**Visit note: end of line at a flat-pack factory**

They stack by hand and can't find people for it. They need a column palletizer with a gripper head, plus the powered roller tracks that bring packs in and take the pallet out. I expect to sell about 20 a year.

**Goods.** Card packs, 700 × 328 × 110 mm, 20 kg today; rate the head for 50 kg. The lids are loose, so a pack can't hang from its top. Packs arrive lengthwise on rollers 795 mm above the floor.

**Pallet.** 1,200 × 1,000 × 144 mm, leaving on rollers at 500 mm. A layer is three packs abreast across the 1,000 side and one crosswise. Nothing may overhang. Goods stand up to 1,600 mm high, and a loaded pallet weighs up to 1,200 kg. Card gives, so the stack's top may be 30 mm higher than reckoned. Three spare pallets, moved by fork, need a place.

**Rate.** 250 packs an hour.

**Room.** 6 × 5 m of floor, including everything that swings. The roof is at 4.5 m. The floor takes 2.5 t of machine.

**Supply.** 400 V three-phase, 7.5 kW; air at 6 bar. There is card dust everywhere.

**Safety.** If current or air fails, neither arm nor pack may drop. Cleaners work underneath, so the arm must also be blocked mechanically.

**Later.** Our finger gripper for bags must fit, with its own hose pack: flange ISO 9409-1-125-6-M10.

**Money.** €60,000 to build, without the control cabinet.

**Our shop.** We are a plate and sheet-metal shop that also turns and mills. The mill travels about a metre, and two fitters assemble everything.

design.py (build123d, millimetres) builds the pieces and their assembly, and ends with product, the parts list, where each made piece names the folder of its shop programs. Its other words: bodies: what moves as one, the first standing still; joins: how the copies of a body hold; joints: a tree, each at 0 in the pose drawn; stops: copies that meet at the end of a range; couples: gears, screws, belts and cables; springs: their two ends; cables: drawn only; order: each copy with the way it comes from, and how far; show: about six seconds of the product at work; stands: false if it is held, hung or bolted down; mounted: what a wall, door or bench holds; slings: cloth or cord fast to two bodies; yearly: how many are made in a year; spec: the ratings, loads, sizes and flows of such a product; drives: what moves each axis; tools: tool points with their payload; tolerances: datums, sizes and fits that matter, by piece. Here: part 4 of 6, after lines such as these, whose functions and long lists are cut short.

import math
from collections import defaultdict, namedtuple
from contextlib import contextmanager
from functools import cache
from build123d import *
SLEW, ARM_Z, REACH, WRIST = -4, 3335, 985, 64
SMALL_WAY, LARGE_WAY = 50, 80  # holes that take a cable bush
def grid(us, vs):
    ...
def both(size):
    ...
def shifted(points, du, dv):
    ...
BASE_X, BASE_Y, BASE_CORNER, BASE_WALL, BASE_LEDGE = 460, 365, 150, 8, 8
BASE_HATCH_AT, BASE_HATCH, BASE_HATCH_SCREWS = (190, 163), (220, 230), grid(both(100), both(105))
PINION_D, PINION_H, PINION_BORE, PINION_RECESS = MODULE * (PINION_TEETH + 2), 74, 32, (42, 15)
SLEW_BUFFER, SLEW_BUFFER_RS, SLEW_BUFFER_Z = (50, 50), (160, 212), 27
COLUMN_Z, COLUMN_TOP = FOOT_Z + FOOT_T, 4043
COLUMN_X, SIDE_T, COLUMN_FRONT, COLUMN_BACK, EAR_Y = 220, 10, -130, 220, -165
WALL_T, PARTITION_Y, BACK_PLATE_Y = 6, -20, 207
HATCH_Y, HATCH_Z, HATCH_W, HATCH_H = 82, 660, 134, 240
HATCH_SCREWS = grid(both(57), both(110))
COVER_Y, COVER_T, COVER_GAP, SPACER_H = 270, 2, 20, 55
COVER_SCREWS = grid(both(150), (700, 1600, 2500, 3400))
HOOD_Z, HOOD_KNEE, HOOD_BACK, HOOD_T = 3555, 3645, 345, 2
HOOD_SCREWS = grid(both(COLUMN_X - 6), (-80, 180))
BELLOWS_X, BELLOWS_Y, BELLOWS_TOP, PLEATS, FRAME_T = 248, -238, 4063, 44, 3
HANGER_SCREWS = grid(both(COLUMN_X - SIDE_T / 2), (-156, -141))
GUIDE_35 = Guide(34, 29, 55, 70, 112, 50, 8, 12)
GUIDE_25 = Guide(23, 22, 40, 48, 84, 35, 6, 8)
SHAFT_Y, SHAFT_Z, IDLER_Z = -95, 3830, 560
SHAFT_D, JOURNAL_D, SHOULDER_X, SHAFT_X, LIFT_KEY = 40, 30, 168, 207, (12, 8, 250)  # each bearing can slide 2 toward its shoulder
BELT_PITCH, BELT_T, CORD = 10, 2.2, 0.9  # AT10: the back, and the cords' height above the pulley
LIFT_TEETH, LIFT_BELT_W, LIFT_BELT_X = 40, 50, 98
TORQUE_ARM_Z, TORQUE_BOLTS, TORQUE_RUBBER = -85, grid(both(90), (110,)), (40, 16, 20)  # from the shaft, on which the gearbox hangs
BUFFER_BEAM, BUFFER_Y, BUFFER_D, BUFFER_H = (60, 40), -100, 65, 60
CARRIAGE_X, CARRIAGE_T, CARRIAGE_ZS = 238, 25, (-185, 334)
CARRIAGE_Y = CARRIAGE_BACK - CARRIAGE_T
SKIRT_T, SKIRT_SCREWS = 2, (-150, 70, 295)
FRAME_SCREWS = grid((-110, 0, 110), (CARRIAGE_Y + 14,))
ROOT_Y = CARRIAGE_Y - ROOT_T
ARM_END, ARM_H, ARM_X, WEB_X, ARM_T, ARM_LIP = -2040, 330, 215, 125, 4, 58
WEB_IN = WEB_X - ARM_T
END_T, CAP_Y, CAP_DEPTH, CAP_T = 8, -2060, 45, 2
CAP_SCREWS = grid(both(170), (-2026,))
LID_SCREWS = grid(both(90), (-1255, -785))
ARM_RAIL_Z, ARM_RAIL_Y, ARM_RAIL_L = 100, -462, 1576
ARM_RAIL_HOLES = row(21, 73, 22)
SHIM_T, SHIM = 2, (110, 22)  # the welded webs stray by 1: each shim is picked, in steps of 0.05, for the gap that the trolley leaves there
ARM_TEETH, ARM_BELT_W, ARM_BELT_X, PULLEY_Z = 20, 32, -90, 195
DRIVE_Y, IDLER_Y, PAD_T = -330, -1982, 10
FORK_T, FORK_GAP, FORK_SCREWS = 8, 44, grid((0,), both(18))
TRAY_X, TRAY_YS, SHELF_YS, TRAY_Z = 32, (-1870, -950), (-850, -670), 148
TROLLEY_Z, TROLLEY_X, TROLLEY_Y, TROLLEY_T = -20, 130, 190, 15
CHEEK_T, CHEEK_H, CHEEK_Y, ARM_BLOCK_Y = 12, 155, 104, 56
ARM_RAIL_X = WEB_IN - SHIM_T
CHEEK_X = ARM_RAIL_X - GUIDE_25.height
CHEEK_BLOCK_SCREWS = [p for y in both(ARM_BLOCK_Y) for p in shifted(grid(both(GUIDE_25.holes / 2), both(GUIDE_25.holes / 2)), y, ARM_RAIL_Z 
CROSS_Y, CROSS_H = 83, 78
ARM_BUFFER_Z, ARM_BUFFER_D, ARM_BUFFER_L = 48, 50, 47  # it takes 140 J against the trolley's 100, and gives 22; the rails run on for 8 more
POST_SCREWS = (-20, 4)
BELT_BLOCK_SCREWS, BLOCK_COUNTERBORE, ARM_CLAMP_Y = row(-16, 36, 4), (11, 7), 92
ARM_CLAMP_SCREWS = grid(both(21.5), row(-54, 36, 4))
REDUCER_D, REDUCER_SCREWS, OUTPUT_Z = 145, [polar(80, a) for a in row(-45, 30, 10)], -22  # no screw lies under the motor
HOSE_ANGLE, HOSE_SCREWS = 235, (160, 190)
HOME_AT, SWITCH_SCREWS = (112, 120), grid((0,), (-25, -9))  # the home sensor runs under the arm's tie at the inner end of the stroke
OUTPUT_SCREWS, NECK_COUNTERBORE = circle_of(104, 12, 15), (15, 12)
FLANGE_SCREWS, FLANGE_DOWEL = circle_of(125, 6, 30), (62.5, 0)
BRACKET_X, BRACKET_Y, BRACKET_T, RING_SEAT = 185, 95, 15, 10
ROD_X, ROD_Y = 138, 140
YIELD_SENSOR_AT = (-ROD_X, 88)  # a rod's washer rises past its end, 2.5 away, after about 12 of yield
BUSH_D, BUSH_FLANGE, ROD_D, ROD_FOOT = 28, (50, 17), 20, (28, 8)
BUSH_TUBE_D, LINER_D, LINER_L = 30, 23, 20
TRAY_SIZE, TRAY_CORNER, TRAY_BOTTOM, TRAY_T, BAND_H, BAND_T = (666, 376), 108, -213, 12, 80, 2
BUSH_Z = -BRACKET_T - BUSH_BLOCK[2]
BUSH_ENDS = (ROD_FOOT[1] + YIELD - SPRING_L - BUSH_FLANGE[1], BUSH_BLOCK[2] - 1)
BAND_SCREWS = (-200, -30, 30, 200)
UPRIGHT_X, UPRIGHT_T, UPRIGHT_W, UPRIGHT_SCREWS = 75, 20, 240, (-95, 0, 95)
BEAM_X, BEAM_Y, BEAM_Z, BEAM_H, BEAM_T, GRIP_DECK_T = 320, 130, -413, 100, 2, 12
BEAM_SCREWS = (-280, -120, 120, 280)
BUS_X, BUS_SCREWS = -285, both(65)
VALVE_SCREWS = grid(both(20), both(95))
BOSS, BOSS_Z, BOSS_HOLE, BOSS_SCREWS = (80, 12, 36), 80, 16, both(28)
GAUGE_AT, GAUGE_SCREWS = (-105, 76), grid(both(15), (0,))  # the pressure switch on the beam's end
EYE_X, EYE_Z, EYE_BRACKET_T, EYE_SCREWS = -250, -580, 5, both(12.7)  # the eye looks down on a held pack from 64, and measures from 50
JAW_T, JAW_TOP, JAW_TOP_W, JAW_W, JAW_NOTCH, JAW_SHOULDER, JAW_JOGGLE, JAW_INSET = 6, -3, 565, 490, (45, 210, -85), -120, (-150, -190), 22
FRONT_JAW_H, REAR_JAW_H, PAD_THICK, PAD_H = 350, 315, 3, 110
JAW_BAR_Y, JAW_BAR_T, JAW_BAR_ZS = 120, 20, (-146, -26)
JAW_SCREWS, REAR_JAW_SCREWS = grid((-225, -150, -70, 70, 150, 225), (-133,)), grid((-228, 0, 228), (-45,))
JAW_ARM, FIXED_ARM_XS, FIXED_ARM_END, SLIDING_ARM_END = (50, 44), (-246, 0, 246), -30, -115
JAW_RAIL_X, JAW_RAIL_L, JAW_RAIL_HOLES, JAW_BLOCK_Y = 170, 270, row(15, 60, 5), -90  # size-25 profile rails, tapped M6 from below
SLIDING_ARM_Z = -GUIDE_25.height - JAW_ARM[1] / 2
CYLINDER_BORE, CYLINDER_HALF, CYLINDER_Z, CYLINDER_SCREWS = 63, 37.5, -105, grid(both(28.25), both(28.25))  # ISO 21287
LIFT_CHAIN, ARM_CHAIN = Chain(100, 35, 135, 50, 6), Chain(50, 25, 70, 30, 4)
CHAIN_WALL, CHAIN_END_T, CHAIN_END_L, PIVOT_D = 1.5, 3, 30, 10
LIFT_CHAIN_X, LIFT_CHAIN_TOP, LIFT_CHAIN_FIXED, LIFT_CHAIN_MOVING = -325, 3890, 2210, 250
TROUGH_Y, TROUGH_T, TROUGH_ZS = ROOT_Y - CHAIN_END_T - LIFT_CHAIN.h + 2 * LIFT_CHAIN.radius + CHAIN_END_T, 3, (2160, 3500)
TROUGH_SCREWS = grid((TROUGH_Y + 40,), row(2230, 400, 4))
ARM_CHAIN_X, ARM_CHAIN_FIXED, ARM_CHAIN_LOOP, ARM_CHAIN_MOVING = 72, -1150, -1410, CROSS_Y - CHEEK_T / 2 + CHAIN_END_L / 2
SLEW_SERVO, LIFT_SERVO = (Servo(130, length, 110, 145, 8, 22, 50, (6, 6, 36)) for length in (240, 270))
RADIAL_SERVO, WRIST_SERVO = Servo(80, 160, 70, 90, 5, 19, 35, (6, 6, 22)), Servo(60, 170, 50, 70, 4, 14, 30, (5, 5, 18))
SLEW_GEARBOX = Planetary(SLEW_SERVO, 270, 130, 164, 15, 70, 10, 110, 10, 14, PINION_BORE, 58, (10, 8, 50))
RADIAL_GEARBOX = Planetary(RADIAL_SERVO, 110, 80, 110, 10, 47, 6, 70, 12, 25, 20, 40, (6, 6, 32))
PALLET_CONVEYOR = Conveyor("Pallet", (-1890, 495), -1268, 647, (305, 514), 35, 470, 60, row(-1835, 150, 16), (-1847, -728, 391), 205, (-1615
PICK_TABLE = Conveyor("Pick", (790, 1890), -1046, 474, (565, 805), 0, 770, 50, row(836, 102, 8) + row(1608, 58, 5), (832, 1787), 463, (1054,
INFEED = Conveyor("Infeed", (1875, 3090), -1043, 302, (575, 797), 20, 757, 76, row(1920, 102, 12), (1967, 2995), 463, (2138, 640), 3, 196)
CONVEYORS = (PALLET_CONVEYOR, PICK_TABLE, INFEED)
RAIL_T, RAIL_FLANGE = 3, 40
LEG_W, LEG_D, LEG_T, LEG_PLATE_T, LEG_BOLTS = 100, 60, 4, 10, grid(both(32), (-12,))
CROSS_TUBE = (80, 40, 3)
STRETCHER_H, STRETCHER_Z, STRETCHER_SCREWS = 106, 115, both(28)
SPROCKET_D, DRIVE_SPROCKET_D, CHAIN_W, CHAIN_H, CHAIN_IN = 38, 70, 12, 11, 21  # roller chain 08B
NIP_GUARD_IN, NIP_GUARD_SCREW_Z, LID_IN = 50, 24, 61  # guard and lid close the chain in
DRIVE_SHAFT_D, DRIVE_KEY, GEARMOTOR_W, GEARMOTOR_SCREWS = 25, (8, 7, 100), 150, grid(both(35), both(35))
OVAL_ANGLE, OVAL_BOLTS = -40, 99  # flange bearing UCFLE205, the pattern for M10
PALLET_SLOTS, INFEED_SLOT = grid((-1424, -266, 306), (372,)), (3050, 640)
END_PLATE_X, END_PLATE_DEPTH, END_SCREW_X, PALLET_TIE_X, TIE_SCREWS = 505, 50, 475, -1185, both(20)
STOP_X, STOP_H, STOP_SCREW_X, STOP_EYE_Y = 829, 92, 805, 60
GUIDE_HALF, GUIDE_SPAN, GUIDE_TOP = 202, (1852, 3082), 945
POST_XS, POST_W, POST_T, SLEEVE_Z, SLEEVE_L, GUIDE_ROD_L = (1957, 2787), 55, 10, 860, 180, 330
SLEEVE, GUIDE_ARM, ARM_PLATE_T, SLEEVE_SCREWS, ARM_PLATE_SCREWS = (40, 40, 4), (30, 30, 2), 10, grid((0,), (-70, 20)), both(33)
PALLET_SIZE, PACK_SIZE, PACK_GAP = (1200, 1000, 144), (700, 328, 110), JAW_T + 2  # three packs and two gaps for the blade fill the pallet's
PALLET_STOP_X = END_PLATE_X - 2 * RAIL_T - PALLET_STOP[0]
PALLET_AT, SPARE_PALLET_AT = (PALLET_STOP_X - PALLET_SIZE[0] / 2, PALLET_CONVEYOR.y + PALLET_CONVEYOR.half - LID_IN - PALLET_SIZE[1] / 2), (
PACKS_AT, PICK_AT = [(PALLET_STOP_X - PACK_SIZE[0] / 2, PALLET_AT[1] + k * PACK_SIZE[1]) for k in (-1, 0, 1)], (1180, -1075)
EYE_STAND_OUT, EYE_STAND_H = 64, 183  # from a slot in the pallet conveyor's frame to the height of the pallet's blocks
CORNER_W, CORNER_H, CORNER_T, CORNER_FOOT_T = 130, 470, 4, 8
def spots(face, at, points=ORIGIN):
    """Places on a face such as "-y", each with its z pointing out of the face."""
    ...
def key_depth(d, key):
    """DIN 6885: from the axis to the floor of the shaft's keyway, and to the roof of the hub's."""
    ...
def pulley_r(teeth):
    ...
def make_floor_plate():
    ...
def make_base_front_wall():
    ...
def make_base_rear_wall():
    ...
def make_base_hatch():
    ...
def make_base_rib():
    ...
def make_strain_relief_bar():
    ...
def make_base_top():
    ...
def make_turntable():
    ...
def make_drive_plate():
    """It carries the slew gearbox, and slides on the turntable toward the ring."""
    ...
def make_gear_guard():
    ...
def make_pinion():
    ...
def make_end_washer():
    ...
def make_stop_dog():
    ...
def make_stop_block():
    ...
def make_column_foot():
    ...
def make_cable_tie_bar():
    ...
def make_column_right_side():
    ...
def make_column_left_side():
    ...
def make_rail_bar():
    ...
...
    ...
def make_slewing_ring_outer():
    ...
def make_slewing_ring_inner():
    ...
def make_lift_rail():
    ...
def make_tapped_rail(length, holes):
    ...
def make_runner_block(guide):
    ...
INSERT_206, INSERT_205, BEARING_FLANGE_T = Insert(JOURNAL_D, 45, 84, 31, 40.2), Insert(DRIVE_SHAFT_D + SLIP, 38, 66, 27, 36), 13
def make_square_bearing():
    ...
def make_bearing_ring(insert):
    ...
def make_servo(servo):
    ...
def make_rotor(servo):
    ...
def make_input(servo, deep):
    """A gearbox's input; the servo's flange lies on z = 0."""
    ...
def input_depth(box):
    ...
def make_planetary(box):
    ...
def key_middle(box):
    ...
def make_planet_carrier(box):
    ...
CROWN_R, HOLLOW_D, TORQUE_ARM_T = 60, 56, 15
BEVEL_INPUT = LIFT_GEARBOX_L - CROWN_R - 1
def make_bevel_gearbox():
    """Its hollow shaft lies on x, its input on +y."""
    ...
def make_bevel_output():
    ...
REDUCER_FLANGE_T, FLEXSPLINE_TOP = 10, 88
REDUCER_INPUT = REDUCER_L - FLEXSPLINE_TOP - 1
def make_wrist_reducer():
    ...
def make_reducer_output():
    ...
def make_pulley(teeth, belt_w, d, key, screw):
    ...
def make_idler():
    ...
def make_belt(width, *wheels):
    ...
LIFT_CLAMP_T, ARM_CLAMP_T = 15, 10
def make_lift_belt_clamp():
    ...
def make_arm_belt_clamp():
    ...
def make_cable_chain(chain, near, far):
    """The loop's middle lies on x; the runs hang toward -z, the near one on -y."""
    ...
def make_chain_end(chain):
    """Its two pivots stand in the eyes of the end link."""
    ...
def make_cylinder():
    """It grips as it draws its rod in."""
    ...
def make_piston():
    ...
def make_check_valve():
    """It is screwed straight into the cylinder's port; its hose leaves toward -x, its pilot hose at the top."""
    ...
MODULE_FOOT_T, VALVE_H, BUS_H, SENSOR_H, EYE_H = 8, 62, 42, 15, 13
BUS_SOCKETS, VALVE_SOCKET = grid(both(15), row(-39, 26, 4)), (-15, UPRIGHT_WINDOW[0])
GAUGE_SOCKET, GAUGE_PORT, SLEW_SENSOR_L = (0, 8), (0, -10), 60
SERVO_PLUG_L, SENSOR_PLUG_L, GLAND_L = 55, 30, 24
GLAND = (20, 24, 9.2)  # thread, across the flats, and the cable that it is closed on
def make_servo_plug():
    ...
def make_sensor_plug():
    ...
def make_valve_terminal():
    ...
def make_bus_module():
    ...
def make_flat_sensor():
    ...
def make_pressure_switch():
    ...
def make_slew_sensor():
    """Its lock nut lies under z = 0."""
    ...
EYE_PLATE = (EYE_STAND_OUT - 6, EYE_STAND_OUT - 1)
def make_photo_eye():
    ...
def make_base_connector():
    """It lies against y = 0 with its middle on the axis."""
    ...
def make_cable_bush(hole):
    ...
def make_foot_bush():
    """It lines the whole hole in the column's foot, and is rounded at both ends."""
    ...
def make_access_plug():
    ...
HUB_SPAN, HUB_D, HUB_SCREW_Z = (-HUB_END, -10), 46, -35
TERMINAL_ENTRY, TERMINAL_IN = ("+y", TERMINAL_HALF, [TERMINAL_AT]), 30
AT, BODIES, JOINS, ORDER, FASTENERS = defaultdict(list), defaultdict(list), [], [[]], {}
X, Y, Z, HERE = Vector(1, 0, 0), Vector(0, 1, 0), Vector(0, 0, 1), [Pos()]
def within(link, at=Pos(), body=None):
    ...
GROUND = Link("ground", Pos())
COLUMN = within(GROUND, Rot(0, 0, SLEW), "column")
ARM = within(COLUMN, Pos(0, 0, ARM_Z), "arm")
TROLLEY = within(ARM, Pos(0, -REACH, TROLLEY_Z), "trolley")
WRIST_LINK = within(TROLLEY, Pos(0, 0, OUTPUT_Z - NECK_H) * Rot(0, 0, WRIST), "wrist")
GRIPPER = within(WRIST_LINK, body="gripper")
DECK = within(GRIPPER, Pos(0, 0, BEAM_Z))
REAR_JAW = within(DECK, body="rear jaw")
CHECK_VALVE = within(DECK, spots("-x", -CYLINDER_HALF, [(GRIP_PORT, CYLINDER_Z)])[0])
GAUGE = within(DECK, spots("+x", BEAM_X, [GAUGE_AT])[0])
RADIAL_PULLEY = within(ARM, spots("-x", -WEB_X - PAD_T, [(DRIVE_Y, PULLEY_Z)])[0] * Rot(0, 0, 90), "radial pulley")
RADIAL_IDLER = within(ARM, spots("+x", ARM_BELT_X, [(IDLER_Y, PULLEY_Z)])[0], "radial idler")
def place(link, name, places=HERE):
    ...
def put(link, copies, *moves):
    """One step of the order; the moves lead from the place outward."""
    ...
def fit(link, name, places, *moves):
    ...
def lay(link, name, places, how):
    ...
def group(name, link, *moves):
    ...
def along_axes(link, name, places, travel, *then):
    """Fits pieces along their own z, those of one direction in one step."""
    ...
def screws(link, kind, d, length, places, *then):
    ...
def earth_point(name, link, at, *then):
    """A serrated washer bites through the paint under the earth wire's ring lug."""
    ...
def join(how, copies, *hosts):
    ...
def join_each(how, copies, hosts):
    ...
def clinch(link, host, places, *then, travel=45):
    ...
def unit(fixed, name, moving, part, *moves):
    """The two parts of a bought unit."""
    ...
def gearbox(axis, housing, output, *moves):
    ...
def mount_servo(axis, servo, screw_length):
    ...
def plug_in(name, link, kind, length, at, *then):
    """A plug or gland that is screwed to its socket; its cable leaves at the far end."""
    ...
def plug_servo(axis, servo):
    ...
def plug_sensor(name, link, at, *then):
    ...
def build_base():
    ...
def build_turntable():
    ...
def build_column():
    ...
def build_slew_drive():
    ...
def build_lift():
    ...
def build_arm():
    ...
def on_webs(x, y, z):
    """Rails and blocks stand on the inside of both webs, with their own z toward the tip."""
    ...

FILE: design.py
def build_trolley():
    t = TROLLEY
    with group("trolley", t, -450 * Z):
        fit(t, "Trolley plate", HERE)
        gearbox("Wrist", t, within(t, Rot(0, 0, WRIST), "wrist"), 60 * Z)
        screws(t, "Cap screw", 6, 20, spots("+z", REDUCER_FLANGE_T, REDUCER_SCREWS))
        mount_servo("Wrist", WRIST_SERVO, 12)
        for side in both(1):
            fit(t, "Trolley wall", [Pos(0, side * CROSS_MID, 0)], side * 150 * Y)
        for side, (inward, outward) in zip(both(1), (("+x", "-x"), ("-x", "+x"))):
            with group(f"cheek {outward}", t, side * 100 * X):
                fit(t, "Trolley cheek", [Pos(side * CHEEK_MID, 0, 0)])
                fit(t, "Arm block", [on_webs(ARM_RAIL_X, y, ARM_RAIL_Z - TROLLEY_Z)[side < 0] for y in both(ARM_BLOCK_Y)], side * 60 * X)
                screws(t, "Cap screw", 6, 18, spots(inward, side * (CHEEK_X - CHEEK_T), CHEEK_BLOCK_SCREWS))
            screws(t, "Cap screw", 6, 25, spots(outward, side * CHEEK_X, CHEEK_WALL_SCREWS))
        screws(t, "Cap screw", 6, 30, spots("-z", -TROLLEY_T, TROLLEY_SCREWS))
        along_axes(t, "Long buffer", spots("-y", -CROSS_Y, [(0, ARM_BUFFER_Z)]) + spots("+y", CROSS_Y, [(0, ARM_BUFFER_Z)]), 120)
        fit(t, "Belt block", [Pos(ARM_BELT_X, 0, CHEEK_H)], 150 * Z)
        screws(t, "Cap screw", 6, 35, spots("+z", ARM_BELT_Z - BLOCK_COUNTERBORE[1], grid((-CHEEK_MID,), BELT_BLOCK_SCREWS)))
        fit(t, "Chain post", [Pos(0, CROSS_MID, CROSS_H)], 250 * Z)
        screws(t, "Cap screw", 5, 16, spots("+z", CROSS_H + ARM_T, grid(POST_SCREWS, (CROSS_MID,))))
        chain_end(within(t, spots("-z", POST_TOP, [(ARM_CHAIN_X, CROSS_MID)])[0]), "Arm", ARM_CHAIN, 8, 150 * Y, screw_way=150 * Y)
        fit(t, "Home sensor", [Pos(*HOME_AT, 0)], 100 * X)
        screws(t, "Cap screw", 4, 25, spots("+z", SENSOR_H, HOME_SCREWS))
        plug_sensor("home", t, spots("-x", HOME_AT[0] - 15, [(HOME_AT[1], SENSOR_H / 2)]), 100 * Y)
        plug_servo("Wrist", WRIST_SERVO)
        fit(t, "Hose bracket", [Pos(0, 0, -TROLLEY_T) * Rot(0, 0, HOSE_ANGLE)], -100 * Z)
        screws(t, "Cap screw", 5, 16, spots("-z", -TROLLEY_T - ARM_T, HOSE_BRACKET_SCREWS))
        fit(ARM, "Arm rail", on_webs(ARM_RAIL_X, ARM_RAIL_Y, ARM_RAIL_Z), -700 * Y)
    shims = [Pos(x, (a[0] + b[0]) / 2, ARM_RAIL_Z) for x in both(WEB_IN - SHIM_T / 2) for a, b in zip(ARM_RAIL_SCREWS[::2], ARM_RAIL_SCREWS[1::2])]
    over_trolley = [at for at in shims if abs(at.position.Y + REACH) < TROLLEY_Y + SHIM[0]]
    fit(ARM, "Rail shim", over_trolley, -75 * Z, -620 * Y, -200 * Z)
    fit(ARM, "Rail shim", [at for at in shims if at not in over_trolley], -200 * Z)
    for side, face in zip(both(1), ("-x", "+x")):
        screws(ARM, "Button screw", 6, 16, spots(face, side * WEB_X, ARM_RAIL_SCREWS))


def chain_end(link, name, chain, length, *moves, screw_way=3 * Z):
    fit(link, f"{name} chain end", HERE, *moves)
    screws(link, "Cap screw", chain.screw, length, spots("+z", CHAIN_END_T, grid(chain_screws(chain), (0,))), screw_way)


def build_radial():
    box, pad = RADIAL_GEARBOX, within(RADIAL_PULLEY, body="arm")
    with group("radial drive", pad, 200 * Z):
        gearbox("Radial", pad, RADIAL_PULLEY)
        fit(RADIAL_PULLEY, "Radial key", [Pos(0, 0, key_middle(box))], 80 * X)
        fit(RADIAL_PULLEY, "Radial pulley", [Pos(0, 0, key_middle(box))], -60 * Z)
        screws(RADIAL_PULLEY, "Set screw", 5, 12, spots("+x", key_depth(box.shaft, box.key)[0] + box.key[1] + 12, [(0, key_middle(box))]), 30 * X)
    screws(pad, "Cap screw", box.screw, 16, spots("+z", box.flange_t, grid(both(box.bolts), both(box.bolts))))
    mount_servo("Radial", box.servo, 16)
    plug_servo("Radial", box.servo)
    fork = within(ARM, Pos(ARM_BELT_X, IDLER_Y, PULLEY_Z))
    with group("idler fork", fork, 60 * X, -300 * Z):
        fit(fork, "Idler fork", HERE)
        put(fork, place(within(RADIAL_IDLER, body="arm"), "Idler sleeve", [Pos(0, 0, -FORK_GAP / 2)]) + place(RADIAL_IDLER, "Idler"), 80 * Y)
        screws(fork, "Cap screw", 8, 60, spots("+x", FORK_GAP / 2 + FORK_T))
    screws(ARM, "Cap screw", 8, 25, spots("-y", ARM_END - END_T, shifted(FORK_SCREWS, ARM_BELT_X, PULLEY_Z)))
    lay(ARM, "Radial belt", [Pos(ARM_BELT_X, 0, 0)], "wound")
    clamp = within(TROLLEY, Pos(ARM_BELT_X, ARM_CLAMP_Y, ARM_BELT_Z + BELT_T))
    fit(clamp, "Arm belt clamp", HERE, 47 * X, 250 * Z)
    screws(clamp, "Cap screw", 5, 25, spots("+z", ARM_CLAMP_T, ARM_CLAMP_SCREWS), 200 * Z)
    chain_end(within(ARM, Pos(ARM_CHAIN_X, ARM_CHAIN_FIXED - CHAIN_END_L / 2, TRAY_Z)), "Arm", ARM_CHAIN, 8, 250 * Z, screw_way=200 * Z)
    lay(ARM, "Arm chain", [Pos(ARM_CHAIN_X, ARM_CHAIN_LOOP, TRAY_Z + CHAIN_END_T + ARM_CHAIN.radius) * Rot(90, 0, 0)], "threaded")  # drawn in through the hand hole and clipped on its pivots


RODS = grid(both(ROD_X), both(ROD_Y))


def build_spring_mount():
    w = WRIST_LINK
    fit(w, "Neck", HERE, -80 * Z)
    screws(w, "Cap screw", 8, 45, spots("-z", NECK_COUNTERBORE[1], OUTPUT_SCREWS))
    join("press", fit(w, "Dowel 10x24", [Pos(*FLANGE_DOWEL, -12)], -40 * Z), ["Neck-1", "Spring bracket-1"])
    with group("spring mount", w, -100 * Z):
        fit(w, "Spring bracket", HERE)
        fit(w, "Centring ring", HERE, 40 * Z)
        blocks = fit(w, "Bush block", [Pos(x, 0, BUSH_Z) for x in both(ROD_X)], -40 * Z)
        screws(w, "Cap screw", 8, 40, spots("+z", 0, BRACKET_BLOCK_SCREWS))
        bushes = fit(w, "Spring bush", spots("+z", BUSH_Z, RODS), -60 * Z)
        join_each("press", bushes, [b for b in blocks for _ in both(ROD_Y)])
        for z, out in ((BUSH_ENDS[0], -Z), (BUSH_ENDS[1] - LINER_L, Z)):
            join_each("press", fit(w, "Bush liner", spots("+z", BUSH_Z + z, RODS), 40 * out), bushes)
        fit(w, "Yield sensor", [Rot(0, 0, turn) * Pos(*YIELD_SENSOR_AT, 0) for turn in (0, 180)], 40 * Z)
        screws(w, "Cap screw", 4, 25, spots("+z", SENSOR_H, YIELD_SENSOR_SCREWS))
        for k, turn in enumerate((0, 180), 1):
            plug_sensor(f"yield {k}", within(w, Rot(0, 0, turn) * Pos(*YIELD_SENSOR_AT, 0)), spots("-x", -15, [(0, SENSOR_H / 2)]))
    screws(w, "Cap screw", 10, 35, spots("-z", -BRACKET_T, FLANGE_SCREWS))


def build_jaws():
    d, rear, outside = DECK, REAR_JAW, JAW_BAR_Y + JAW_BAR_T
    fit(d, "Jaw rail", [Pos(x, JAW_RAIL_L / 2, 0) * Rot(90, 0, 0) for x in both(JAW_RAIL_X)], -60 * Z)
    screws(d, "Cap screw", 6, 20, spots("+z", GRIP_DECK_T, DECK_RAIL_SCREWS))
    fit(rear, "Jaw block", [Pos(x, JAW_BLOCK_Y, 0) * Rot(90, 0, 0) for x in both(JAW_RAIL_X)], -100 * Y)
    fit(rear, "Sliding arm", [Pos(x, 0, SLIDING_ARM_Z) for x in both(JAW_RAIL_X)], -60 * Z)
    screws(rear, "Cap screw", 6, 50, spots("-z", SLIDING_ARM_Z - JAW_ARM[1] / 2, [p for x in both(JAW_RAIL_X) for p in shifted(JAW_BLOCK_SCREWS, x, 0)]))
    fit(d, "Fixed arm", [Pos(x, 0, 0) for x in FIXED_ARM_XS], -60 * Z)
    screws(d, "Cap screw", 8, 55, spots("-z", -JAW_ARM[1], DECK_ARM_BOLTS))
    with group("front jaw", d, -300 * Y):
        fit(d, "Fixed jaw bar", [Pos(0, -outside, 0)])
        unit(within(d, Pos(0, 0, CYLINDER_Z)), "Cylinder", within(rear, Pos(0, 0, CYLINDER_Z)), "Piston", 100 * Y)
        screws(d, "Countersunk screw", 8, 35, spots("-y", -outside, shifted(CYLINDER_SCREWS, 0, CYLINDER_Z)))
        fit(d, "Front jaw", [Pos(0, -outside, 0)], -60 * Y)
        screws(d, "Cap screw", 6, 25, spots("+y", -JAW_BAR_Y, JAW_SCREWS))
        fit(CHECK_VALVE, "Check valve", HERE, 40 * Z)
    screws(d, "Button screw", 8, 40, spots("-y", -outside - JAW_T, FRONT_JAW_SCREWS))
    bar = within(rear, Rot(0, 0, 180) * Pos(0, -outside, 0))
    with group("rear jaw", bar, -300 * Y):
        fit(bar, "Jaw bar", HERE)
        plate = fit(bar, "Rear jaw", HERE, -60 * Y)
        screws(bar, "Button screw", 6, 20, spots("-y", -JAW_T, REAR_JAW_SCREWS))
        screws(bar, "Cap screw", 6, 25, spots("+y", JAW_BAR_T, JAW_SCREWS))
        join("glue", fit(bar, "Jaw pad", [Pos(0, JAW_INSET, 3 - REAR_JAW_H)], 100 * Y), plate)
    screws(bar, "Cap screw", 8, 40, spots("-y", 0, JAW_BAR_SCREWS))
    screws(bar, "Cap screw", 10, 40, spots("-y", 0, [(0, CYLINDER_Z)]))


def build_beam_covers():
    with group("beam cover", DECK, 300 * Z):
        fit(DECK, "Beam cover", HERE)
        fit(DECK, "Beam boss", [Pos(0, -BEAM_Y, BOSS_Z)], -40 * Y)
        screws(DECK, "Button screw", 5, 8, spots("+y", BEAM_T - BEAM_Y, grid(BOSS_SCREWS, (BOSS_Z,))))
    with group("rear beam cover", DECK, 300 * Z):
        fit(DECK, "Rear beam cover", [Rot(0, 0, 180)])
        fit(GAUGE, "Pressure switch", HERE, 40 * Z)
        screws(GAUGE, "Button screw", 4, 8, spots("-z", -BEAM_T, GAUGE_SCREWS))
        plug_sensor("pressure", GAUGE, spots("-z", 0, [GAUGE_SOCKET]))
    for face, y in zip(("-y", "+y"), both(BEAM_Y)):
        screws(DECK, "Button screw", 5, 12, spots(face, y, grid(BEAM_SCREWS[::3], (GRIP_DECK_T / 2,))))


def build_gripper():
    g, deck_top, frame_top = GRIPPER, BEAM_Z + GRIP_DECK_T, TRAY_BOTTOM + TRAY_T
    with group("gripper", g, -300 * Z):
        fit(DECK, "Gripper deck", HERE)
        fit(g, "Upright", [Pos(x, 0, deck_top) for x in both(UPRIGHT_X)], 50 * Z)
        screws(g, "Countersunk screw", 8, 30, spots("-z", BEAM_Z, UPRIGHT_BOLTS))
        fit(g, "Eye bracket", [Pos(EYE_X, 0, BEAM_Z)], -100 * X)
        screws(g, "Cap screw", 5, 16, spots("-z", BEAM_Z - EYE_BRACKET_T, EYE_BRACKET_SCREWS))
        photo_eye(within(g, spots("-x", EYE_X - EYE_BRACKET_T, [(0, EYE_Z)])[0]), "Stack eye")  # it sees a held pack, and measures the stack's top when the jaws are empty
        build_jaws()
        fit(g, "Valve terminal", [Pos(0, 0, deck_top)], 250 * Z)
        screws(g, "Cap screw", 5, 16, spots("+z", deck_top + MODULE_FOOT_T, VALVE_SCREWS))
        for name, face, side in (("valves", "-x", -1), ("valve input", "+x", 1)):
            plug_sensor(name, within(g, Pos(0, 0, deck_top)), spots(face, side * 26, [VALVE_SOCKET]), side * 80 * X, 100 * Z)
        build_beam_covers()
        with group("frame", g, 100 * Z):
            fit(g, "Frame plate", [Pos(0, 0, TRAY_BOTTOM)])
            fit(g, "Spring rod", spots("+z", frame_top, RODS), 60 * Z)
            fit(g, "Washer M12", spots("-z", TRAY_BOTTOM, RODS), -30 * Z)
            fit(g, "Locknut M12", spots("-z", TRAY_BOTTOM - WASHER_T, RODS), -30 * Z)
            fit(g, "Bus module", spots("-z", TRAY_BOTTOM, [(BUS_X, 0)]), -50 * Z)
            screws(g, "Cap screw", 5, 16, spots("-z", TRAY_BOTTOM - MODULE_FOOT_T, grid((BUS_X,), BUS_SCREWS)))
            for name, at in zip(("bus eye", "bus yield 2", "bus valves", "bus yield 1", "bus in"), BUS_SOCKETS[3:]):
                plug_sensor(name, g, spots("-z", TRAY_BOTTOM - BUS_H, shifted([at], BUS_X, 0)))
        screws(g, "Cap screw", 8, 30, spots("+z", frame_top, UPRIGHT_BOLTS))
        for side in (within(g, Pos(0, 0, TRAY_BOTTOM) * Rot(0, 0, turn)) for turn in (0, 180)):
            fit(side, "Frame band", HERE, 400 * X)
            band_y, band = TRAY_SIZE[1] / 2 + BAND_T, grid(BAND_SCREWS[2:], (TRAY_T / 2,))
            screws(side, "Button screw", 5, 12, spots("-y", -band_y, band) + spots("+y", band_y, band))
        fit(g, "Spring", spots("+z", frame_top, RODS), 250 * Z)
    for y in both(ROD_Y):
        fit(g, "Heavy washer M12", spots("+z", -BRACKET_T, grid(both(ROD_X), (y,))), 22 * Z, 2 * y * Y)
        fit(g, "Locknut M12", spots("+z", HEAVY_WASHER[12][2] - BRACKET_T, grid(both(ROD_X), (y,))), 19 * Z, 2 * y * Y)


def photo_eye(link, name="Photo-eye"):
    fit(link, name, HERE, 100 * Z)
    screws(link, "Cap screw", 3, 16, spots("+z", EYE_H, grid((0,), EYE_SCREWS)))


LIFT_LOOP = (LIFT_CHAIN_X, TROUGH_Y - CHAIN_END_T - LIFT_CHAIN.radius, LIFT_CHAIN_TOP - LIFT_CHAIN.radius)
LOWER_BELLOWS_H = ARM_Z + CARRIAGE_ZS[0] - FRAME_T - COLUMN_Z
UPPER_BELLOWS_H = BELLOWS_TOP - ARM_Z - CARRIAGE_ZS[1] - FRAME_T


def build_covers():
    fit(GROUND, "Base hatch", spots("+z", BASE_HATCH_AT[1], [(BASE_HATCH_AT[0], BASE_Y)]), 100 * Y)
    screws(GROUND, "Button screw", 6, 10, spots("+y", BASE_Y + COVER_T, shifted(BASE_HATCH_SCREWS, *BASE_HATCH_AT)))
    for x, face, out in ((-CARRIAGE_X - SKIRT_T, "-x", -1), (CARRIAGE_X, "+x", 1)):
        fit(ARM, "Carriage skirt", [Pos(x, CARRIAGE_Y, 0)], out * 250 * X)
        screws(ARM, "Button screw", 5, 12, spots(face, out * (CARRIAGE_X + SKIRT_T), grid((CARRIAGE_Y + CARRIAGE_T / 2,), SKIRT_SCREWS)))
    lower = fit(ARM, "Bellows frame", [Pos(0, 0, CARRIAGE_ZS[0] - FRAME_T)], -300 * Y)
    screws(ARM, "Cap screw", 5, 12, spots("-z", CARRIAGE_ZS[0] - FRAME_T, FRAME_SCREWS))
    upper = fit(ARM, "Bellows frame", [Pos(0, 0, CARRIAGE_ZS[1])], 20 * Z, -300 * Y)
    screws(ARM, "Cap screw", 5, 12, spots("+z", CARRIAGE_ZS[1] + FRAME_T, FRAME_SCREWS))
    with group("chain trough", COLUMN, -300 * X):
        clinch(COLUMN, fit(COLUMN, "Chain trough", [Pos(-COLUMN_X, TROUGH_Y, TROUGH_ZS[0])]), spots("+y", TROUGH_Y + TROUGH_T, TROUGH_NUTS), travel=80)
    screws(COLUMN, "Button screw", 6, 12, spots("-x", -COLUMN_X - TROUGH_T, TROUGH_SCREWS))
    chain_end(within(COLUMN, spots("-y", TROUGH_Y, [(LIFT_CHAIN_X, LIFT_CHAIN_FIXED + CHAIN_END_L / 2)])[0]), "Lift", LIFT_CHAIN, 10, 300 * Z)
    chain_end(within(ARM, spots("-y", ROOT_Y, [(LIFT_CHAIN_X, LIFT_CHAIN_MOVING + CHAIN_END_L / 2)])[0]), "Lift", LIFT_CHAIN, 16, 20 * Z, -200 * X)
    lay(COLUMN, "Lift chain", [Pos(LIFT_LOOP)], "threaded")  # it is laid in its trough and clipped on its pivots
    fit(COLUMN, "Spacer", spots("+y", BACK_PLATE_Y + WALL_T, COVER_SCREWS), 150 * Y)
    fit(COLUMN, "Rear cover", [Pos(0, 0, COLUMN_Z)], 150 * Y)
    screws(COLUMN, "Button screw", 6, 12, spots("+y", COVER_Y, COVER_SCREWS))
    fit(COLUMN, "Foot hatch", [Pos(COLUMN_X, HATCH_Y, HATCH_Z)], 200 * X)
    screws(COLUMN, "Button screw", 5, 10, spots("+x", COLUMN_X + COVER_T, shifted(HATCH_SCREWS, HATCH_Y, HATCH_Z)))
    with group("hood", COLUMN, 600 * Y):
        roof = fit(COLUMN, "Hood roof", [Pos(0, 0, HOOD_Z)])
        for x, out in ((-COLUMN_X - HOOD_T, -1), (COLUMN_X, 1)):
            join("weld", fit(COLUMN, "Hood cheek", [Pos(x, 0, HOOD_Z)], out * 50 * X), roof)
    screws(COLUMN, "Button screw", 5, 12, spots("+z", COLUMN_TOP + HOOD_T, HOOD_SCREWS))
    plugs = along_axes(COLUMN, "Shaft plug", spots("-x", -COLUMN_X, [(SHAFT_Y, SHAFT_Z)]) + spots("+x", COLUMN_X, [(SHAFT_Y, SHAFT_Z)]), 250)
    join_each("press", plugs, ["Column left side-1", "Column right side-1"])
    hanger = fit(COLUMN, "Bellows hanger", [Pos(0, 0, BELLOWS_TOP)], 50 * Z)
    screws(COLUMN, "Button screw", 5, 12, spots("+z", BELLOWS_TOP + FRAME_T, HANGER_SCREWS))
    join("glue", fit(COLUMN, "Lower bellows", [Pos(0, 0, COLUMN_Z)], -150 * Y), ["Column foot-1"], lower)
    join("glue", fit(COLUMN, "Upper bellows", [Pos(0, 0, BELLOWS_TOP - UPPER_BELLOWS_H)], -150 * Y), hanger, upper)
    fit(ARM, "Arm lid", [Pos(0, 0, ARM_H + ARM_T)], 100 * Z)
    screws(ARM, "Button screw", 4, 6, spots("+z", ARM_H + ARM_T + CAP_T, LID_SCREWS))
    fit(ARM, "End cap", [Pos(0, CAP_Y, ARM_H / 2)], -100 * Y)
    screws(ARM, "Button screw", 4, 6, spots("+z", ARM_H + CAP_T, CAP_SCREWS) + spots("-z", -CAP_T, CAP_SCREWS))


def bed_of(c):
    return within(GROUND, Pos(c.xs[0], c.y, c.zs[0]))


def drive_of(c):
    return within(bed_of(c), spots("+y", c.half, own(c, [c.drive]))[0], f"{c.name.lower()} conveyor")


def chain_idlers_of(c):
    return [within(bed_of(c), at, f"{c.name.lower()} chain idler {k}") for k, at in enumerate(spots("+y", c.half, idlers_of(c, c.idler_z)), 1)]


def roller_of(c, k):
    return within(bed_of(c), Pos(c.rollers[k] - c.xs[0], 0, c.axle_z - c.zs[0]), f"{c.name.lower()} roller {k + 1}")


def build_stand(c, x):
    stand, low = within(bed_of(c), Pos(x - c.xs[0], 0, 0)), -LEG_PLATE_T - c.leg_h
    legs, posts = [within(stand, Rot(0, 0, turn) * Pos(0, LEG_D / 2 - c.half - RAIL_FLANGE, 0)) for turn in (0, 180)], []
    with group(f"{c.name.lower()} stand {c.legs.index(x) + 1}", stand, 900 * Z):
        tube = fit(stand, f"{c.name} cross tube", [Pos(0, 0, -LEG_PLATE_T - CROSS_TUBE[1] / 2)])
        for leg_at in legs:
            posts.append(fit(leg_at, "Short leg" if c is PALLET_CONVEYOR else "Long leg", [Pos(0, 0, low)], -100 * Y))
            join("weld", posts[-1], tube, fit(leg_at, "Leg plate", [Pos(0, 0, z) for z in (-LEG_PLATE_T, low - LEG_PLATE_T)], -100 * Y))
        for leg_at, post in zip(legs, posts):
            if c is not PALLET_CONVEYOR:
                clinch(leg_at, post, spots("+y", LEG_T - LEG_D / 2, grid((0,), [low + STRETCHER_Z + s for s in STRETCHER_SCREWS])), 150 * X, travel=80)
            fit(leg_at, "Nut M16", spots("-z", low - LEG_PLATE_T), -30 * Z)
            fit(leg_at, "Foot", [Pos(0, 0, -c.zs[0])], -150 * Z)


def sleeves():
    return [within(bed_of(INFEED), Pos(x - INFEED.xs[0], -INFEED.half - RAIL_FLANGE - POST_T / 2, SLEEVE_Z + SLEEVE[1] / 2 - INFEED.zs[0])) for x in POST_XS]


def build_frame(c, side, *moves):
    """A side frame with what is welded and clinched to it."""
    bed, name = bed_of(c), f"{c.name} {'far' if side > 0 else 'near'} frame"
    lower, upper = frame_nuts(c, side)
    with group(name.lower(), bed, *moves):
        frame = fit(bed, name, HERE)
        if c is INFEED and side < 0:
            for x, sleeve in zip(POST_XS, sleeves()):
                post = fit(bed, "Guide post", [Pos(x - c.xs[0], -c.half - RAIL_FLANGE, 0)], -100 * Y)
                tube = fit(sleeve, "Guide sleeve", HERE, 100 * Z)
                join("weld", post, frame, tube)
                join("weld", fit(sleeve, "Weld nut M8", spots("+z", SLEEVE[1] / 2, SLEEVE_SCREWS), 50 * Z), tube)
        clinch(bed, frame, spots("+z", RAIL_T, lower) + spots("-z", height_of(c) - RAIL_T, upper) + spots("-z", 0, [earth_of(c)] * (side > 0)), side * 100 * Y)


def build_conveyor_drive(c):
    """On the far frame."""
    bed, drive = bed_of(c), drive_of(c)
    for idler in chain_idlers_of(c):
        stud = within(idler, body="ground")
        unit(stud, "Chain idler stud", idler, "Chain idler", -100 * Z)
        fit(stud, "Heavy washer M10", HERE, 100 * Z)
        screws(stud, "Hexagon bolt", 10, 25, [Pos(0, 0, HEAVY_WASHER[10][2])], 70 * Z)
    motor = within(drive, body="ground")
    unit(motor, "Gearmotor", drive, "Gearmotor output", 100 * Z)
    screws(motor, "Cap screw", 8, 16, spots("-z", -RAIL_T, GEARMOTOR_SCREWS))
    plug_in(c.name, motor, f"Cable gland M{GLAND[0]}", GLAND_L, spots(*TERMINAL_ENTRY))
    with group(f"{c.name.lower()} drive shaft", drive, -250 * Z):
        fit(drive, "Infeed shaft" if c is INFEED else "Stub shaft", [Pos(0, 0, GEARMOTOR_W)])
        fit(drive, "Drive key", [Pos(0, 0, GEARMOTOR_W + DRIVE_KEY_Z)], 30 * X)
        fit(drive, "Drive sprocket", HERE, 260 * Z)
        screws(drive, "Set screw", 6, 8, spots("+x", key_depth(DRIVE_SHAFT_D, DRIVE_KEY)[0] + DRIVE_KEY[1] + 8, [(0, HUB_SCREW_Z)]), 30 * X)
    fit(drive, "Heavy washer M10", spots("+z", GEARMOTOR_W), 40 * Z)
    screws(drive, "Hexagon bolt", 10, 20, spots("+z", GEARMOTOR_W + HEAVY_WASHER[10][2]))
    with group(f"{c.name.lower()} nip guard", bed, -2.2 * c.half * Y):
        fit(bed, f"{c.name} nip guard", HERE)
        fit(bed, "Pillar", spots("-y", c.half - RAIL_T, nip_guard_screws(c)), 100 * Y)
        screws(bed, "Button screw", 6, 10, spots("-y", c.half - NIP_GUARD_IN, nip_guard_screws(c)))
    screws(bed, "Button screw", 6, 10, spots("+y", c.half, nip_guard_screws(c)))


def build_conveyor(c):
    bed, edge = bed_of(c), c.half + RAIL_FLANGE
    for x in c.legs:
        build_stand(c, x)
    if c is not PALLET_CONVEYOR:
        span, z = c.legs[1] - c.legs[0], STRETCHER_Z - LEG_PLATE_T - c.leg_h
        for side in (within(bed, Pos(sum(c.legs) / 2 - c.xs[0], 0, z) * Rot(0, 0, turn) * Pos(0, -edge - RAIL_T, 0)) for turn in (0, 180)):
            fit(side, f"{c.name} stretcher", HERE, -60 * Y)
            screws(side, "Button screw", 6, 12, spots("-y", 0, grid(both(span / 2), STRETCHER_SCREWS)))
    with group(f"{c.name.lower()} far side", bed, 400 * Z):
        build_frame(c, 1)
        if c is PALLET_CONVEYOR:
            tie = within(bed, Pos(PALLET_TIE_X - c.xs[0], 0, -CROSS_TUBE[1] / 2))
            with group("pallet tie", tie, -50 * Z):
                tube = fit(tie, "Pallet tie", HERE)
                for side in both(1):
                    clinch(tie, tube, spots("-z", CROSS_TUBE[1] / 2 - CROSS_TUBE[2], grid(TIE_SCREWS, (side * flange_y(c),))), side * 60 * Y, travel=8)
            screws(bed, "Button screw", 6, 10, spots("+z", RAIL_T, grid(TIE_BOLTS, (flange_y(c),))))
        earth_point(c.name, bed, spots("+z", RAIL_T, [earth_of(c)]), 100 * Y)
        build_conveyor_drive(c)
    build_frame(c, -1, -100 * Y)
    if c is PALLET_CONVEYOR:
        screws(bed, "Button screw", 6, 10, spots("+z", RAIL_T, grid(TIE_BOLTS, (-flange_y(c),))))
    for side in both(1):
        screws(bed, "Cap screw", 8, 12, spots("+z", RAIL_T, grid(frame_bolts(c), (side * flange_y(c),))), *[100 * X] * (c is INFEED and side < 0), side * 100 * Y)
    rollers = [roller_of(c, k) for k in range(len(c.rollers))]
    from_above = []
    for x, r in zip(c.rollers, rollers):
        copies = place(within(r, body="ground"), f"{c.name} axle") + place(r, f"{c.name} roller")
        beside = min((x - post for post in POST_XS), key=abs)
        if c is INFEED and abs(beside) < (c.roller_d + SLEEVE[0]) / 2:  # it goes in first, sideways under the guide's sleeve
            put(bed, copies, 58 * Z, math.copysign(30, beside) * X, 200 * Z)
        else:
            from_above += copies
    put(bed, from_above, 200 * Z)
    for face, side in zip(("-y", "+y"), both(1)):
        screws(bed, "Button screw", 8, 16, spots(face, side * c.half, axles_of(c)))
    lay(bed, f"{c.name} chain", [Pos(0, c.half - CHAIN_IN, 0)], "wound")
    cover, t = ("Far guide", RAIL_T) if c is INFEED else (f"{c.name} chain guard", COVER_T)
    with group(cover.lower(), bed, 200 * Z):
        guard = fit(bed, cover, [Pos(0, 0, height_of(c))])
        join("weld", fit(bed, f"{c.name} chain keeper", [Pos(0, c.half - CHAIN_IN, height_of(c))], -100 * Z), guard)
        if c is PALLET_CONVEYOR:
            join("weld", fit(bed, "Pallet guide", [Pos(0, c.half - LID_IN, height_of(c))], -100 * Z), guard)
    screws(bed, "Button screw", 6, 10, spots("+z", height_of(c) + t, grid(guard_screws(c), (flange_y(c),))))


EYE_STANDS = [within(bed_of(PALLET_CONVEYOR), at) for at in spots("-y", -PALLET_CONVEYOR.half, own(PALLET_CONVEYOR, PALLET_SLOTS[::2]))]


def build_pallet_conveyor():
    c = PALLET_CONVEYOR
    bed, ends = bed_of(c), grid((END_SCREW,), both(flange_y(c)))
    build_conveyor(c)
    with group("end plate", bed, 150 * X):
        plate = fit(bed, "Conveyor end plate", [Pos(END_PLATE_X - c.xs[0], 0, height_of(c) / 2) * Rot(0, 0, 90)])
        join("weld", fit(bed, "Pallet stop", [Pos(PALLET_STOP_X - c.xs[0], 0, height_of(c))], -150 * X), plate)
    screws(bed, "Button screw", 6, 10, spots("+z", height_of(c) + RAIL_T, ends) + spots("-z", -RAIL_T, ends))
    # One eye stops the full pallet before the open end. The other sees the empty one at the stop and measures how far across it stands, and the pattern is moved to suit
    for stand, name in zip(EYE_STANDS, ("Photo-eye", "Distance eye")):
        fit(stand, "Eye stand", HERE, 100 * Z)
        screws(stand, "Hexagon bolt", 10, 20, spots("-z", -RAIL_T))
        photo_eye(within(stand, spots("-z", EYE_PLATE[0], [(0, EYE_STAND_H)])[0]), name)


def build_pick_table():
    c = PICK_TABLE
    top = within(bed_of(c), Pos(0, 0, height_of(c)))
    build_conveyor(c)
    fit(top, "Pack stop", HERE, 200 * Z)
    screws(top, "Button screw", 6, 10, spots("+z", RAIL_T, grid((STOP_SCREW,), both(flange_y(c)))))
    photo_eye(within(top, spots("-x", STOP_X - c.xs[0] - RAIL_T, [(STOP_EYE_Y, STOP_H / 2)])[0]))


def build_infeed():
    c = INFEED
    bed = bed_of(c)
    build_conveyor(c)
    bearing = within(bed, spots("-y", -c.half, own(c, [c.drive]))[0] * Rot(0, 0, OVAL_ANGLE))
    ring = within(bearing, Rot(0, 0, 90 - OVAL_ANGLE), drive_of(c).body)
    unit(bearing, "Oval bearing", ring, "Oval bearing ring", 100 * Z)
    screws(ring, "Set screw", 6, 8, spots("+x", DRIVE_SHAFT_D / 2 + 8, [(0, INSERT_205.width - 4.5)]))
    screws(bed, "Button screw", 10, 30, spots("-y", -c.half - BEARING_FLANGE_T, oval_bolts()))
    along_axes(bed, "Nut M10", spots("+y", RAIL_T - c.half, oval_bolts()), 30)
    plate_y, rod_z = -GUIDE_HALF - RAIL_T, height_of(c) + GUIDE_ROD_Z
    for at, sleeve in zip((within(bed, Pos(x - c.xs[0], 0, 0)) for x in POST_XS), sleeves()):
        with group(f"guide arm {len(AT['Guide arm']) + 1}", at, 300 * Y, 150 * Z):
            arm = fit(at, "Guide arm", [Pos(0, plate_y - ARM_PLATE_T - GUIDE_ROD_L / 2, rod_z)])
            join("weld", fit(at, "Guide arm plate", [Pos(0, plate_y, rod_z)], 30 * Y), arm)
        screws(sleeve, "Clamp screw", 8, 16, spots("+z", SLEEVE[2] + GUIDE_ARM[1] - SLEEVE[1] / 2 + 16, SLEEVE_SCREWS))
    fit(bed, "Near guide", [Pos(0, -GUIDE_HALF, height_of(c))], 200 * Z)
    screws(bed, "Button screw", 8, 12, spots("+y", -GUIDE_HALF, grid([x + dx - c.xs[0] for x in POST_XS for dx in ARM_PLATE_SCREWS], (rod_z,))))


ROLLER_TOPS = [c.axle_z + c.roller_d / 2 for c in CONVEYORS]
PALLET = within(GROUND, Pos(*PALLET_AT, ROLLER_TOPS[0]), "pallet")

PACK = within(GROUND, Pos(*PICK_AT, ROLLER_TOPS[1]), "pack")


def load_cell():
    spare = within(GROUND, Pos(*SPARE_PALLET_AT, 0))
    x, y = PALLET_SIZE[1] / 2 + 10, PALLET_SIZE[0] / 2 + 10
    corners = [Pos(u, v, 0) * Rot(0, 0, 90 * k) for k, (u, v) in enumerate(((x, y), (-x, y), (-x, -y), (x, -y)))]
    feet = fit(spare, "Corner foot", corners, 100 * Z)
    join_each("weld", fit(spare, "Corner guide", [at * Pos(0, 0, CORNER_FOOT_T) for at in corners], 500 * Z), feet)
    pallet = fit(PALLET, "Pallet", HERE, 400 * Z)
    fit(spare, "Pallet", [Rot(0, 0, 90)], 600 * Z)
    for at in spots("+z", ROLLER_TOPS[0] + PALLET_SIZE[2], PACKS_AT):  # one by one, as they touch
        join("rests", fit(within(GROUND, body="pallet"), "Pack", [at], 300 * Z), pallet)
    fit(PACK, "Pack", HERE, 300 * Z)


for build in (build_base, build_turntable, build_column, build_slew_drive, build_lift, build_arm, build_trolley, build_radial, build_spring_mount, build_gripper,
              build_covers, build_pallet_conveyor, build_pick_table, build_infeed, load_cell):
    build()

if __name__ == "__main__":
    assembly = Compound(children=[
        *[at * make_floor_plate() for at in AT["Floor plate"]],  # Floor plate
        *[at * make_base_rib() for at in AT["Base rib"]],  # Base rib
        *[at * make_strain_relief_bar() for at in AT["Strain relief bar"]],  # Strain relief bar
        *[at * make_base_rear_wall() for at in AT["Base rear wall"]],  # Base rear wall
        *[at * make_base_front_wall() for at in AT["Base front wall"]],  # Base front wall
        *[at * make_base_top() for at in AT["Base top"]],  # Base top
        *[at * make_stop_block() for at in AT["Stop block"]],  # Stop block
        *[at * make_ring(*LOCK_WASHER) for at in AT["Serrated washer M6"]],  # Serrated washer M6
        *[at * make_ring_lug() for at in AT["Ring lug"]],  # Ring lug
        *[at * make_cable_bush(SMALL_WAY) for at in AT["Cable bush 50"]],  # Cable bush 50
        *[at * make_base_connector() for at in AT["Base connector"]],  # Base connector
        *[at * make_slew_sensor() for at in AT["Slew sensor"]],  # Slew sensor
        *[at * make_sensor_plug() for at in AT["Sensor plug"]],  # Sensor plug
        *[at * make_buffer(*SLEW_BUFFER, 8) for at in AT["Slew buffer"]],  # Slew buffer
        *[at * make_turntable() for at in AT["Turntable"]],  # Turntable
        *[at * make_dowel(10, 24) for at in AT["Dowel 10x24"]],  # Dowel 10x24
        *[at * make_stop_dog() for at in AT["Stop dog"]],  # Stop dog
        *[at * make_slewing_ring_outer() for at in AT["Slewing ring outer"]],  # Slewing ring outer
        *[at * make_slewing_ring_inner() for at in AT["Slewing ring inner"]],  # Slewing ring inner
        *[at * make_grease_nipple() for at in AT["Grease nipple"]],  # Grease nipple
        *[at * make_gear_guard() for at in AT["Gear guard"]],  # Gear guard
        *[at * make_column_foot() for at in AT["Column foot"]],  # Column foot
        *[at * make_column_left_side() for at in AT["Column left side"]],  # Column left side
        *[at * make_partition() for at in AT["Partition"]],  # Partition
        *[at * make_bulkhead() for at in AT["Bulkhead"]],  # Bulkhead
        *[at * make_cable_tie_bar() for at in AT["Cable tie bar"]],  # Cable tie bar
        *[at * make_column_right_side() for at in AT["Column right side"]],  # Column right side
        *[at * make_back_plate() for at in AT["Back plate"]],  # Back plate
        *[at * make_head_deck() for at in AT["Head deck"]],  # Head deck
        *[at * make_lock_rail() for at in AT["Lock rail"]],  # Lock rail
        *[at * make_rail_bar() for at in AT["Rail bar"]],  # Rail bar
        *[at * make_buffer_beam() for at in AT["Buffer beam"]],  # Buffer beam
        *[at * make_take_up_lug() for at in AT["Take-up lug"]],  # Take-up lug
        *[at * make_rail_bed() for at in AT["Rail bed"]],  # Rail bed
        *[at * make_access_plug() for at in AT["Access plug"]],  # Access plug
        *[at * make_foot_bush() for at in AT["Foot bush"]],  # Foot bush
        *[at * make_cable_bush(LARGE_WAY) for at in AT["Cable bush 80"]],  # Cable bush 80
        *[at * make_drive_plate() for at in AT["Drive plate"]],  # Drive plate
        *[at * make_planetary(SLEW_GEARBOX) for at in AT["Slew gearbox"]],  # Slew gearbox
        *[at * make_planet_carrier(SLEW_GEARBOX) for at in AT["Slew gearbox output"]],  # Slew gearbox output
        *[at * make_input(SLEW_SERVO, input_depth(SLEW_GEARBOX)) for at in AT["Slew gearbox input"]],  # Slew gearbox input
        *[at * make_key(PINION_BORE, SLEW_GEARBOX.key) for at in AT["Pinion key"]],  # Pinion key
        *[at * make_pinion() for at in AT["Pinion"]],  # Pinion
        *[at * make_end_washer() for at in AT["End washer"]],  # End washer
        *[at * make_ring(24, 13, WASHER_T) for at in AT["Washer M12"]],  # Washer M12
        *[at * make_servo(SLEW_SERVO) for at in AT["Slew servo"]],  # Slew servo
        *[at * make_rotor(SLEW_SERVO) for at in AT["Slew rotor"]],  # Slew rotor
        *[at * make_key(LIFT_SERVO.shaft, LIFT_SERVO.key) for at in AT["Motor key 6x6x36"]],  # Motor key 6x6x36
        *[at * make_servo_plug() for at in AT["Servo plug"]],  # Servo plug
        *[at * make_lift_rail() for at in AT["Lift rail"]],  # Lift rail
        *[at * make_runner_block(GUIDE_35) for at in AT["Lift block"]],  # Lift block
        *[at * make_buffer(BUFFER_D, BUFFER_H, 12) for at in AT["Buffer"]],  # Buffer
        *[at * make_ring(*TORQUE_RUBBER) for at in AT["Torque rubber"]],  # Torque rubber
        *[at * make_lift_shaft() for at in AT["Lift shaft"]],  # Lift shaft
        *[at * make_key(SHAFT_D, LIFT_KEY) for at in AT["Lift key"]],  # Lift key
        *[at * make_bevel_gearbox() for at in AT["Lift gearbox"]],  # Lift gearbox
        *[at * make_bevel_output() for at in AT["Lift gearbox output"]],  # Lift gearbox output
        *[at * make_input(LIFT_SERVO, BEVEL_INPUT) for at in AT["Lift gearbox input"]],  # Lift gearbox input
        *[at * make_pulley(LIFT_TEETH, LIFT_BELT_W, SHAFT_D, LIFT_KEY, 8) for at in AT["Lift pulley"]],  # Lift pulley
        *[at * make_square_bearing() for at in AT["Square bearing"]],  # Square bearing
        *[at * make_bearing_ring(INSERT_206) for at in AT["Square bearing ring"]],  # Square bearing ring
        *[at * make_servo(LIFT_SERVO) for at in AT["Lift servo"]],  # Lift servo
        *[at * make_rotor(LIFT_SERVO) for at in AT["Lift rotor"]],  # Lift rotor
        *[at * make_ring(TORQUE_RUBBER[1], 10.5, 2 * TORQUE_RUBBER[2] + TORQUE_ARM_T) for at in AT["Torque sleeve"]],  # Torque sleeve
        *[at * make_ring(*TORQUE_WASHER) for at in AT["Torque washer"]],  # Torque washer
        *[at * make_nut(10, NUT_H[10]) for at in AT["Nut M10"]],  # Nut M10
        *[at * make_carriage_plate() for at in AT["Carriage plate"]],  # Carriage plate
        *[at * make_stop_lug() for at in AT["Stop lug"]],  # Stop lug
        *[at * make_lock_plunger() for at in AT["Lock plunger"]],  # Lock plunger
        *[at * make_lock_pin() for at in AT["Lock pin"]],  # Lock pin
        *[at * make_belt_pad() for at in AT["Belt pad"]],  # Belt pad
        *[at * make_lift_belt_clamp() for at in AT["Lift belt clamp"]],  # Lift belt clamp
        *[at * make_dowel(12, 36) for at in AT["Dowel 12x36"]],  # Dowel 12x36
        *[at * make_belt(LIFT_BELT_W, *((SHAFT_Y, z, pulley_r(LIFT_TEETH)) for z in (IDLER_Z, SHAFT_Z))) for at in AT["Lift belt"]],  # Lift belt
        *[at * make_root_plate() for at in AT["Root plate"]],  # Root plate
        *[at * make_arm_right_channel() for at in AT["Arm right channel"]],  # Arm right channel
        *[at * make_chain_tray() for at in AT["Chain tray"]],  # Chain tray
        *[at * make_cable_shelf() for at in AT["Cable shelf"]],  # Cable shelf
        *[at * make_arm_tie() for at in AT["Arm tie"]],  # Arm tie
        *[at * make_arm_left_channel() for at in AT["Arm left channel"]],  # Arm left channel
        *[at * make_gearbox_pad() for at in AT["Gearbox pad"]],  # Gearbox pad
        *[at * make_arm_roof() for at in AT["Arm roof"]],  # Arm roof
        *[at * make_arm_end_plate() for at in AT["Arm end plate"]],  # Arm end plate
        *[at * make_left_gusset() for at in AT["Left gusset"]],  # Left gusset
        *[at * make_right_gusset() for at in AT["Right gusset"]],  # Right gusset
        *[at * make_trolley_plate() for at in AT["Trolley plate"]],  # Trolley plate
        *[at * make_wrist_reducer() for at in AT["Wrist gearbox"]],  # Wrist gearbox
        *[at * make_reducer_output() for at in AT["Wrist gearbox output"]],  # Wrist gearbox output
        *[at * make_input(WRIST_SERVO, REDUCER_INPUT) for at in AT["Wrist gearbox input"]],  # Wrist gearbox input
        *[at * make_servo(WRIST_SERVO) for at in AT["Wrist servo"]],  # Wrist servo
        *[at * make_rotor(WRIST_SERVO) for at in AT["Wrist rotor"]],  # Wrist rotor
        *[at * make_key(WRIST_SERVO.shaft, WRIST_SERVO.key) for at in AT["Motor key 5x5x18"]],  # Motor key 5x5x18
        *[at * make_trolley_wall() for at in AT["Trolley wall"]],  # Trolley wall
        *[at * make_trolley_cheek() for at in AT["Trolley cheek"]],  # Trolley cheek
        *[at * make_runner_block(GUIDE_25) for at in AT["Arm block"]],  # Arm block
        *[at * make_buffer(ARM_BUFFER_D, ARM_BUFFER_L, 8) for at in AT["Long buffer"]],  # Long buffer
        *[at * make_belt_block() for at in AT["Belt block"]],  # Belt block
        *[at * make_chain_post() for at in AT["Chain post"]],  # Chain post
        *[at * make_chain_end(ARM_CHAIN) for at in AT["Arm chain end"]],  # Arm chain end
        *[at * make_flat_sensor() for at in AT["Home sensor"]],  # Home sensor
        *[at * make_hose_bracket() for at in AT["Hose bracket"]],  # Hose bracket
        *[at * make_tapped_rail(ARM_RAIL_L, ARM_RAIL_HOLES) for at in AT["Arm rail"]],  # Arm rail
        *[at * make_rail_shim() for at in AT["Rail shim"]],  # Rail shim
        *[at * make_planetary(RADIAL_GEARBOX) for at in AT["Radial gearbox"]],  # Radial gearbox
        *[at * make_planet_carrier(RADIAL_GEARBOX) for at in AT["Radial gearbox output"]],  # Radial gearbox output
        *[at * make_input(RADIAL_SERVO, input_depth(RADIAL_GEARBOX)) for at in AT["Radial gearbox input"]],  # Radial gearbox input
        *[at * make_key(RADIAL_GEARBOX.shaft, RADIAL_GEARBOX.key) for at in AT["Radial key"]],  # Radial key
        *[at * make_pulley(ARM_TEETH, ARM_BELT_W, RADIAL_GEARBOX.shaft, RADIAL_GEARBOX.key, 5) for at in AT["Radial pulley"]],  # Radial pulley
        *[at * make_servo(RADIAL_SERVO) for at in AT["Radial servo"]],  # Radial servo
        *[at * make_rotor(RADIAL_SERVO) for at in AT["Radial rotor"]],  # Radial rotor
        *[at * make_key(RADIAL_SERVO.shaft, RADIAL_SERVO.key) for at in AT["Motor key 6x6x22"]],  # Motor key 6x6x22
        *[at * make_idler_fork() for at in AT["Idler fork"]],  # Idler fork
        *[at * make_ring(17, 8.2, FORK_GAP) for at in AT["Idler sleeve"]],  # Idler sleeve
        *[at * make_idler() for at in AT["Idler"]],  # Idler
        *[at * make_belt(ARM_BELT_W, *((y, PULLEY_Z, pulley_r(ARM_TEETH)) for y in (IDLER_Y, DRIVE_Y))) for at in AT["Radial belt"]],  # Radial belt
        *[at * make_arm_belt_clamp() for at in AT["Arm belt clamp"]],  # Arm belt clamp
        *[at * make_cable_chain(ARM_CHAIN, ARM_CHAIN_FIXED - ARM_CHAIN_LOOP, ARM_CHAIN_MOVING - REACH - ARM_CHAIN_LOOP) for at in AT["Arm chain"]],  # Arm chain
        *[at * make_neck() for at in AT["Neck"]],  # Neck
        *[at * make_spring_bracket() for at in AT["Spring bracket"]],  # Spring bracket
        *[at * make_centring_ring() for at in AT["Centring ring"]],  # Centring ring
        *[at * make_bush_block() for at in AT["Bush block"]],  # Bush block
        *[at * make_spring_bush() for at in AT["Spring bush"]],  # Spring bush
        *[at * make_ring(LINER_D + 0.05, ROD_D, LINER_L) for at in AT["Bush liner"]],  # Bush liner
        *[at * make_flat_sensor() for at in AT["Yield sensor"]],  # Yield sensor
        *[at * make_gripper_deck() for at in AT["Gripper deck"]],  # Gripper deck
        *[at * make_upright() for at in AT["Upright"]],  # Upright
        *[at * make_eye_bracket() for at in AT["Eye bracket"]],  # Eye bracket
        *[at * make_photo_eye() for at in AT["Stack eye"]],  # Stack eye
        *[at * make_photo_eye() for at in AT["Photo-eye"]],  # Photo-eye
        *[at * make_tapped_rail(JAW_RAIL_L, JAW_RAIL_HOLES) for at in AT["Jaw rail"]],  # Jaw rail
        *[at * make_runner_block(GUIDE_25) for at in AT["Jaw block"]],  # Jaw block
        *[at * make_sliding_arm() for at in AT["Sliding arm"]],  # Sliding arm
        *[at * make_fixed_arm() for at in AT["Fixed arm"]],  # Fixed arm
        *[at * make_fixed_jaw_bar() for at in AT["Fixed jaw bar"]],  # Fixed jaw bar
        *[at * make_cylinder() for at in AT["Cylinder"]],  # Cylinder
        *[at * make_piston() for at in AT["Piston"]],  # Piston
        *[at * make_front_jaw() for at in AT["Front jaw"]],  # Front jaw
        *[at * make_check_valve() for at in AT["Check valve"]],  # Check valve
        *[at * make_jaw_bar() for at in AT["Jaw bar"]],  # Jaw bar
        *[at * make_rear_jaw() for at in AT["Rear jaw"]],  # Rear jaw
        *[at * make_jaw_pad() for at in AT["Jaw pad"]],  # Jaw pad
        *[at * make_valve_terminal() for at in AT["Valve terminal"]],  # Valve terminal
        *[at * make_beam_cover() for at in AT["Beam cover"]],  # Beam cover
        *[at * make_beam_boss() for at in AT["Beam boss"]],  # Beam boss
        *[at * make_rear_beam_cover() for at in AT["Rear beam cover"]],  # Rear beam cover
        *[at * make_pressure_switch() for at in AT["Pressure switch"]],  # Pressure switch
        *[at * make_frame_plate() for at in AT["Frame plate"]],  # Frame plate
        *[at * make_spring_rod() for at in AT["Spring rod"]],  # Spring rod
        *[at * make_nut(12, LOCKNUT_H[12]) for at in AT["Locknut M12"]],  # Locknut M12
        *[at * make_bus_module() for at in AT["Bus module"]],  # Bus module
        *[at * make_frame_band() for at in AT["Frame band"]],  # Frame band
        *[at * make_spring() for at in AT["Spring"]],  # Spring
        *[at * make_ring(*HEAVY_WASHER[12]) for at in AT["Heavy washer M12"]],  # Heavy washer M12
        *[at * make_base_hatch() for at in AT["Base hatch"]],  # Base hatch
        *[at * make_carriage_skirt() for at in AT["Carriage skirt"]],  # Carriage skirt
        *[at * make_bellows_frame() for at in AT["Bellows frame"]],  # Bellows frame
        *[at * make_chain_trough() for at in AT["Chain trough"]],  # Chain trough
